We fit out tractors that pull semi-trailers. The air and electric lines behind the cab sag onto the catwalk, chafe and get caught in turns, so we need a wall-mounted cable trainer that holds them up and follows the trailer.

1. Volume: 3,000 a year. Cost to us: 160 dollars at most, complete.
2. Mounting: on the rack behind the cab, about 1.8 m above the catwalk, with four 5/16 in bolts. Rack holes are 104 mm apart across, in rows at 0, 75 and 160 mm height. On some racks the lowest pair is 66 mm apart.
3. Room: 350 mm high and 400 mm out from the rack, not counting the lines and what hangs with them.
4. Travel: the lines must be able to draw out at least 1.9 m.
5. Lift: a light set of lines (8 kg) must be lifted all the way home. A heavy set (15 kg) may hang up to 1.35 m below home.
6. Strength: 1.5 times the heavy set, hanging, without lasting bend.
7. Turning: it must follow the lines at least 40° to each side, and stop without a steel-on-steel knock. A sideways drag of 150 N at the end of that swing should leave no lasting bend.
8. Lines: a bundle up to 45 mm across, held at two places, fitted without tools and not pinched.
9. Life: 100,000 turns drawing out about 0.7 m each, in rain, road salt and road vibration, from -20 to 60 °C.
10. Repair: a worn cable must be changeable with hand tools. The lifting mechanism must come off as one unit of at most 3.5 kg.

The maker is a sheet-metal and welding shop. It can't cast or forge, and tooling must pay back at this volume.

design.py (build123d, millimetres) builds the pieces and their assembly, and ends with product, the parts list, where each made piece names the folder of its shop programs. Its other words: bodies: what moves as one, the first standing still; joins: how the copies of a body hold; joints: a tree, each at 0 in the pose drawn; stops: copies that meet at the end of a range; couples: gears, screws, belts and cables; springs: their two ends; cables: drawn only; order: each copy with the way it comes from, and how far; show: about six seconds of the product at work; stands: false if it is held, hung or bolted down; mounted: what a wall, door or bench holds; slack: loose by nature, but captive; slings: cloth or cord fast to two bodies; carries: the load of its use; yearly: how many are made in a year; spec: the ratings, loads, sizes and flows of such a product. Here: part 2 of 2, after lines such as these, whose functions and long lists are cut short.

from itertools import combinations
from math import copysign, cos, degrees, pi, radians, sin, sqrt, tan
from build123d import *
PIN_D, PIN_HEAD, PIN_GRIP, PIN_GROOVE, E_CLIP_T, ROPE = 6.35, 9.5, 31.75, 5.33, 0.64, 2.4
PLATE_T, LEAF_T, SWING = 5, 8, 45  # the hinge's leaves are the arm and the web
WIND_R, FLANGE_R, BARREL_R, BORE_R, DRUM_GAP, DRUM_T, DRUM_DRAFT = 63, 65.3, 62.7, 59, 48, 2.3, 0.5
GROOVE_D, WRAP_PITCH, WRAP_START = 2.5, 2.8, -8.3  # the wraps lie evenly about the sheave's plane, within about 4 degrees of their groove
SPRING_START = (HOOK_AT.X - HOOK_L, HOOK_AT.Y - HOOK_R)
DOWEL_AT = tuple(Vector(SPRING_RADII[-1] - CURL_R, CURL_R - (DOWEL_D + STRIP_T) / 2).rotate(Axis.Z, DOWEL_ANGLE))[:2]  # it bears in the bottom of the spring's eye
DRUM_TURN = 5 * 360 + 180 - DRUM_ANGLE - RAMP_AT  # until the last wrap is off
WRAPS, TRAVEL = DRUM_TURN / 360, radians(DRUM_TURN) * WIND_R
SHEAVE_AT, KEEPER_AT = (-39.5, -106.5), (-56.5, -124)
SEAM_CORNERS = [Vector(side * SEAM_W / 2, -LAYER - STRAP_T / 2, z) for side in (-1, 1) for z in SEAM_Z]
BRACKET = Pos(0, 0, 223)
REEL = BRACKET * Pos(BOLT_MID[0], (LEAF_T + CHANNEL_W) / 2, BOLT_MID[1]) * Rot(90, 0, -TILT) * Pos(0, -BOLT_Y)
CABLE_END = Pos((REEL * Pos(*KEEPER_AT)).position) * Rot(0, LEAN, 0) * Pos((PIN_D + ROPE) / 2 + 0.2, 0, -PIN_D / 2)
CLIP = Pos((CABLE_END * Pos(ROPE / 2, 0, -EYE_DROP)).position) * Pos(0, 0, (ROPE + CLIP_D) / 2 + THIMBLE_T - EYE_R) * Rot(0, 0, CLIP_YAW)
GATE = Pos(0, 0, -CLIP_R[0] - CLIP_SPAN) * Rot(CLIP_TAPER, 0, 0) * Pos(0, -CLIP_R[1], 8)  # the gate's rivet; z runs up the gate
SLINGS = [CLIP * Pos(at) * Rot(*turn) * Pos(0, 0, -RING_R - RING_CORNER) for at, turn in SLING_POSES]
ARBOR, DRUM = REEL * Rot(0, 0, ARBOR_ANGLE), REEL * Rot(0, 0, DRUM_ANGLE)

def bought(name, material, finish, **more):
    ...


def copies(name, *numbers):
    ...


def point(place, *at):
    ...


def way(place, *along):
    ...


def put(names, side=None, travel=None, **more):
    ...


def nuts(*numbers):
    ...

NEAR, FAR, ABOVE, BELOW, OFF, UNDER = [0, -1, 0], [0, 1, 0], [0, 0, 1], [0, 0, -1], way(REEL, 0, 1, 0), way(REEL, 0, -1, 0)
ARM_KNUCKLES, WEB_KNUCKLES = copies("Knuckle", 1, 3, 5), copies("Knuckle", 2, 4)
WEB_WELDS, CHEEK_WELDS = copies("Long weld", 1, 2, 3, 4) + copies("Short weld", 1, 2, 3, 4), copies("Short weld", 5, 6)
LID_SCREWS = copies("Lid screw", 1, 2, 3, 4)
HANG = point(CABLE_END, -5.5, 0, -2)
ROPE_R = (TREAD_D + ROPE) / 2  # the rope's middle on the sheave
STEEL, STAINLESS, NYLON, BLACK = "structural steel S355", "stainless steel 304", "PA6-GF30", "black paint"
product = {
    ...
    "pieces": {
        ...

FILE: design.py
        "Sleeve": bought("duplex crimp sleeve for 2.4 mm rope", "copper", "copper"),
        "Bumper washer": bought("fender washer no. 6 x 3/4 in", STAINLESS, "stainless steel"),
        "Clip": bought("spring clip 5/16 in, 1.25 kN", "stainless steel 316", "stainless steel"),
        "Clip gate": bought("spring clip 5/16 in, 1.25 kN", "stainless steel 316", "stainless steel"),
        "D-ring": bought("welded D-ring, 4.8 mm wire, 37 mm inside", "steel", "zinc steel"),

        "Strap": bought("polyester webbing 50 x 1.5 off the roll, hot-cut to 550 mm", "fabric", "black fabric"),
    },
    "bodies": {
        "frame": ["Wall plate-1"],
        "arm": ["Arm-1", *ARM_KNUCKLES, *copies("Hinge bush", 1, 2, 5, 6, 9, 10), "Hinge bolt-1", "Hinge washer-1", "Hinge nut-1",
                "Stop block-1", "Far stop block-1", "Block screw-1", "Block nut-1", "Channel-1", "Housing-1", "Near support-1", "Far support-1", "Arbor-1", "Guide base-1", *CHEEK_WELDS,
                *[f"{name}-{n}" for name in ("Reel bolt", "Reel nut", "Arbor screw", "Cheek", "Clevis pin", "E-clip") for n in (1, 2)],
                *copies("Long bolt", 1, 2, 3, 4), "Short bolt-1", *copies("Base nut", *range(1, 6)), *copies("Base washer", *range(1, 8)), "Power spring-1"],
        "drum": ["Drum-1", "Drum lid-1", "Drum bush-1", "Drum bush-2", "Dowel-1", "Cable-1", *LID_SCREWS],
        "sheave": ["Sheave-1", "Sheave bush-1", "Sheave bush-2"],
        "hook": ["Cable eye-1", "Thimble-1", "Sleeve-1", "Bumper-1", "Bumper washer-1"],
        "slings": ["Clip-1", *[f"{name}-{n}" for name in ("D-ring", "Strap", "Tag") for n in (1, 2)]],  # each ring swings in the clip, and the straps are limp
        "gate": ["Clip gate-1"],
    },
    "joins": [
        # MIG fillets; the web is stitched to the wall plate in three runs a side, and the beads that stay proud are drawn
        ["Web-1", "Wall plate-1", "weld"], ["Gusset-1", "Web-1", "weld"], ["Gusset-1", "Wall plate-1", "weld"],
        *[[k, "Web-1", "weld"] for k in WEB_KNUCKLES], *[[k, "Arm-1", "weld"] for k in ARM_KNUCKLES],
        ["Cheek-1", "Guide base-1", "weld"], ["Cheek-2", "Guide base-1", "weld"],
        *[[bead, "Web-1", "weld"] for bead in WEB_WELDS], *[[bead, "Guide base-1", "weld"] for bead in CHEEK_WELDS],
        *[[f"Hinge bush-{n + 1}", f"Knuckle-{n // 2 + 1}", "press"] for n in range(10)],
        ["Dowel-1", "Drum-1", "press"], ["Dowel-1", "Drum lid-1", "press"], ["Drum bush-1", "Drum-1", "press"], ["Drum bush-2", "Drum lid-1", "press"],
        ["Cable-1", "Drum-1", "linked"], ["Sleeve-1", "Cable eye-1", "crimp"], ["Bumper-1", "Cable eye-1", "press"], ["Cable eye-1", "Thimble-1", "linked"],
        *[join for n in (1, 2) for join in ([f"Sheave bush-{n}", "Sheave-1", "press"], [f"D-ring-{n}", "Clip-1", "linked"],
                                            [f"D-ring-{n}", f"Strap-{n}", "linked"], [f"Tag-{n}", f"Strap-{n}", "sew"])],  # the strap's eye is folded round the ring and sewn shut through three layers
    ],
    "joints": [
        {"name": "swing", "type": "hinge", "on": "frame", "moves": "arm", "at": point(BRACKET), "axis": ABOVE, "range": [-SWING, SWING]},
        {"name": "reel", "type": "hinge", "on": "arm", "moves": "drum", "at": point(REEL), "axis": NEAR, "range": [0, DRUM_TURN]},
        {"name": "sheave", "type": "hinge", "on": "arm", "moves": "sheave", "at": point(REEL, *SHEAVE_AT), "axis": NEAR},
        # The rope ends the travel: its ball then holds the drum, which a snag turns 0.2 of a turn further
        {"name": "pay out", "type": "cord", "on": "arm", "moves": "hook", "at": HANG, "axis": BELOW, "range": [0, TRAVEL]},
        {"name": "clip", "type": "ball", "on": "hook", "moves": "slings", "at": point(CLIP), "axis": ABOVE, "slack": True},
        {"name": "gate", "type": "hinge", "on": "slings", "moves": "gate", "at": point(CLIP * GATE), "axis": way(CLIP, -1, 0, 0), "range": [0, 40]},
    ],
    "stops": [
        {"joint": "swing", "at": SWING, "between": ["Stop block-1", "Gusset-1"]},
        {"joint": "swing", "at": -SWING, "between": ["Far stop block-1", "Gusset-1"]},
        {"joint": "pay out", "at": 0, "between": ["Bumper-1", "Clevis pin-2"]},
    ],
    "couples": [
        {"follows": "pay out", "drive": "reel", "ratio": TRAVEL / DRUM_TURN, "drum": "Drum-1"},
    ],
    "springs": [{"copy": "Power spring-1", "from": ["arm", point(ARBOR, *SPRING_START)], "to": ["drum", point(DRUM, *DOWEL_AT)]}],
    "cables": [
        {"d": ROPE, "finish": "stainless steel", "through": [
            ["arm", point(REEL, -WIND_R, 0, WRAP_START + WRAPS * WRAP_PITCH), UNDER], ["arm", point(REEL, SHEAVE_AT[0] - ROPE_R, SHEAVE_AT[1]), UNDER],
            ["arm", point(CABLE_END), way(CABLE_END, 0, 0, -1)], ["arm", HANG, BELOW]]},
        {"d": ROPE, "finish": "stainless steel", "through": [["arm", HANG, BELOW], ["hook", list(Vector(HANG) - (0, 0, 2)), BELOW]]},
        *[{"d": 0.8, "finish": "dark grey fabric", "through": [["slings", point(at, *end), way(at, *(b - a))] for end in (a, b)]}  # the thread of the crossed box seams
          for at in SLINGS for a, b in combinations(SEAM_CORNERS, 2)],
    ],
    "order": [
        put("Wall plate-1"), put("Web-1", [-1, 0, 0], 20), put("Gusset-1", ABOVE, 20), put(WEB_WELDS[::2], NEAR, 10), put(WEB_WELDS[1::2], FAR, 10),
        put(WEB_KNUCKLES, [-1, 0, 0], 20),
        put(copies("Hinge bush", 3, 7), BELOW, 12), put(copies("Hinge bush", 4, 8), ABOVE, 12),
        {"group": "arm", "steps": [
            put("Arm-1"), put(ARM_KNUCKLES, [1, 0, 0], 20),
            put(copies("Hinge bush", 1, 5, 9), BELOW, 12), put(copies("Hinge bush", 2, 6, 10), ABOVE, 12),
            put("Stop block-1", NEAR, 10), put("Far stop block-1", FAR, 10), put("Block screw-1", FAR, 30), put("Block nut-1", NEAR, 10)]},
        put("@arm", path=[[-25, 0, 0], [-60, -60, 0]]), put("Hinge washer-1", ABOVE, 30), put("Hinge bolt-1", ABOVE, 200), put("Hinge nut-1", BELOW, 20),
        {"group": "lid", "steps": [put("Drum lid-1"), put("Drum bush-2", NEAR, 15)]},
        {"group": "drum", "steps": [  # the greased spring goes in wound down in a band, which is then drawn off
            put("Drum-1"), put("Drum bush-1", FAR, 15), put("Dowel-1", NEAR, 60), put("Arbor-1", NEAR, 60), put("Power spring-1", NEAR, 60),
            put("@lid", NEAR, 20), put(LID_SCREWS, NEAR, 15)]},
        {"group": "winder", "steps": [
            put("Far support-1"), put(copies("Long bolt", 3, 4), OFF, 30), put("@drum", NEAR, 10), put("Arbor screw-1", FAR, 15),
            put("Near support-1", NEAR, 60), put("Arbor screw-2", NEAR, 15)]},
        {"group": "guide", "steps": [put("Guide base-1"), put(copies("Cheek", 1, 2), UNDER, 10), put(CHEEK_WELDS, UNDER, 10)]},
        {"group": "sheave", "steps": [put("Sheave-1"), put("Sheave bush-1", FAR, 10), put("Sheave bush-2", NEAR, 10)]},
        {"group": "slings", "steps": [
            put(["Clip-1", "Clip gate-1"]), *[put(f"D-ring-{n}", along="Clip-1") for n in (2, 1)], put("Thimble-1", in_place="opened"),
            *[step for n in (2, 1) for step in (put(f"Strap-{n}", in_place="threaded"), put(f"Tag-{n}", way(SLINGS[n - 1], 1, 0, 0), 50))]]},
        {"group": "reel", "steps": [
            put("Channel-1"), put("@guide", UNDER, 10), put("Short bolt-1", OFF, 30), *nuts(3), put("@winder", OFF, 60), *nuts(2, 4),
            put("@sheave", UNDER, 50), put(copies("Clevis pin", 1, 2), NEAR, 40), put(copies("E-clip", 1, 2), way(REEL, -1, 0, 0), 12),
            *[put(name, way(CABLE_END, 0, 0, -1), 40) for name in ("Bumper-1", "Bumper washer-1", "Sleeve-1")], put("@slings", BELOW, 40), put("Cable eye-1", in_place="threaded"),
            # The bare drum is wound by its notches and locked with the rod. The rope's ball is hooked in, the rod drawn, and the drum takes up the rope to its bumper.
            put("Cable-1", in_place="wound"),
            put("Housing-1", OFF, 140), put(copies("Base washer", 6, 7), OFF, 10), put(copies("Long bolt", 1, 2), OFF, 30), *nuts(1, 5),  # the hood's drains lie downhill
            *[put(f"Reel bolt-{n}", path=[[0, 28, 0], way(REEL, 30 * side, 0, 0)]) for n, side in ((1, -1), (2, 1))]]},
        put("@reel", FAR, 30), put(copies("Reel nut", 1, 2), NEAR, 20),
    ],
    "show": [{"move": {"reel": 400, "sheave": 400 * WIND_R / ROPE_R}, "seconds": 2}, {"move": {"swing": 40}, "seconds": 1}, {"move": {"swing": -40}, "seconds": 1.2},
             {"move": {"swing": 0, "reel": 0, "sheave": 0}, "seconds": 2}],
    "carries": [{"on": ["Clip-1"], "newtons": 178}],

    "spec": {
        "work": [{"drive": "reel", "by": "spring", "out": "pay out", "travel": 2134, "newtons": 100}],
        "loads": [{"on": "Clip-1", "newtons": 178, "way": BELOW}, {"joint": "swing", "newton_metres": 35}],
    },
    "stands": False,
    "mounted": ["Wall plate-1"],
}
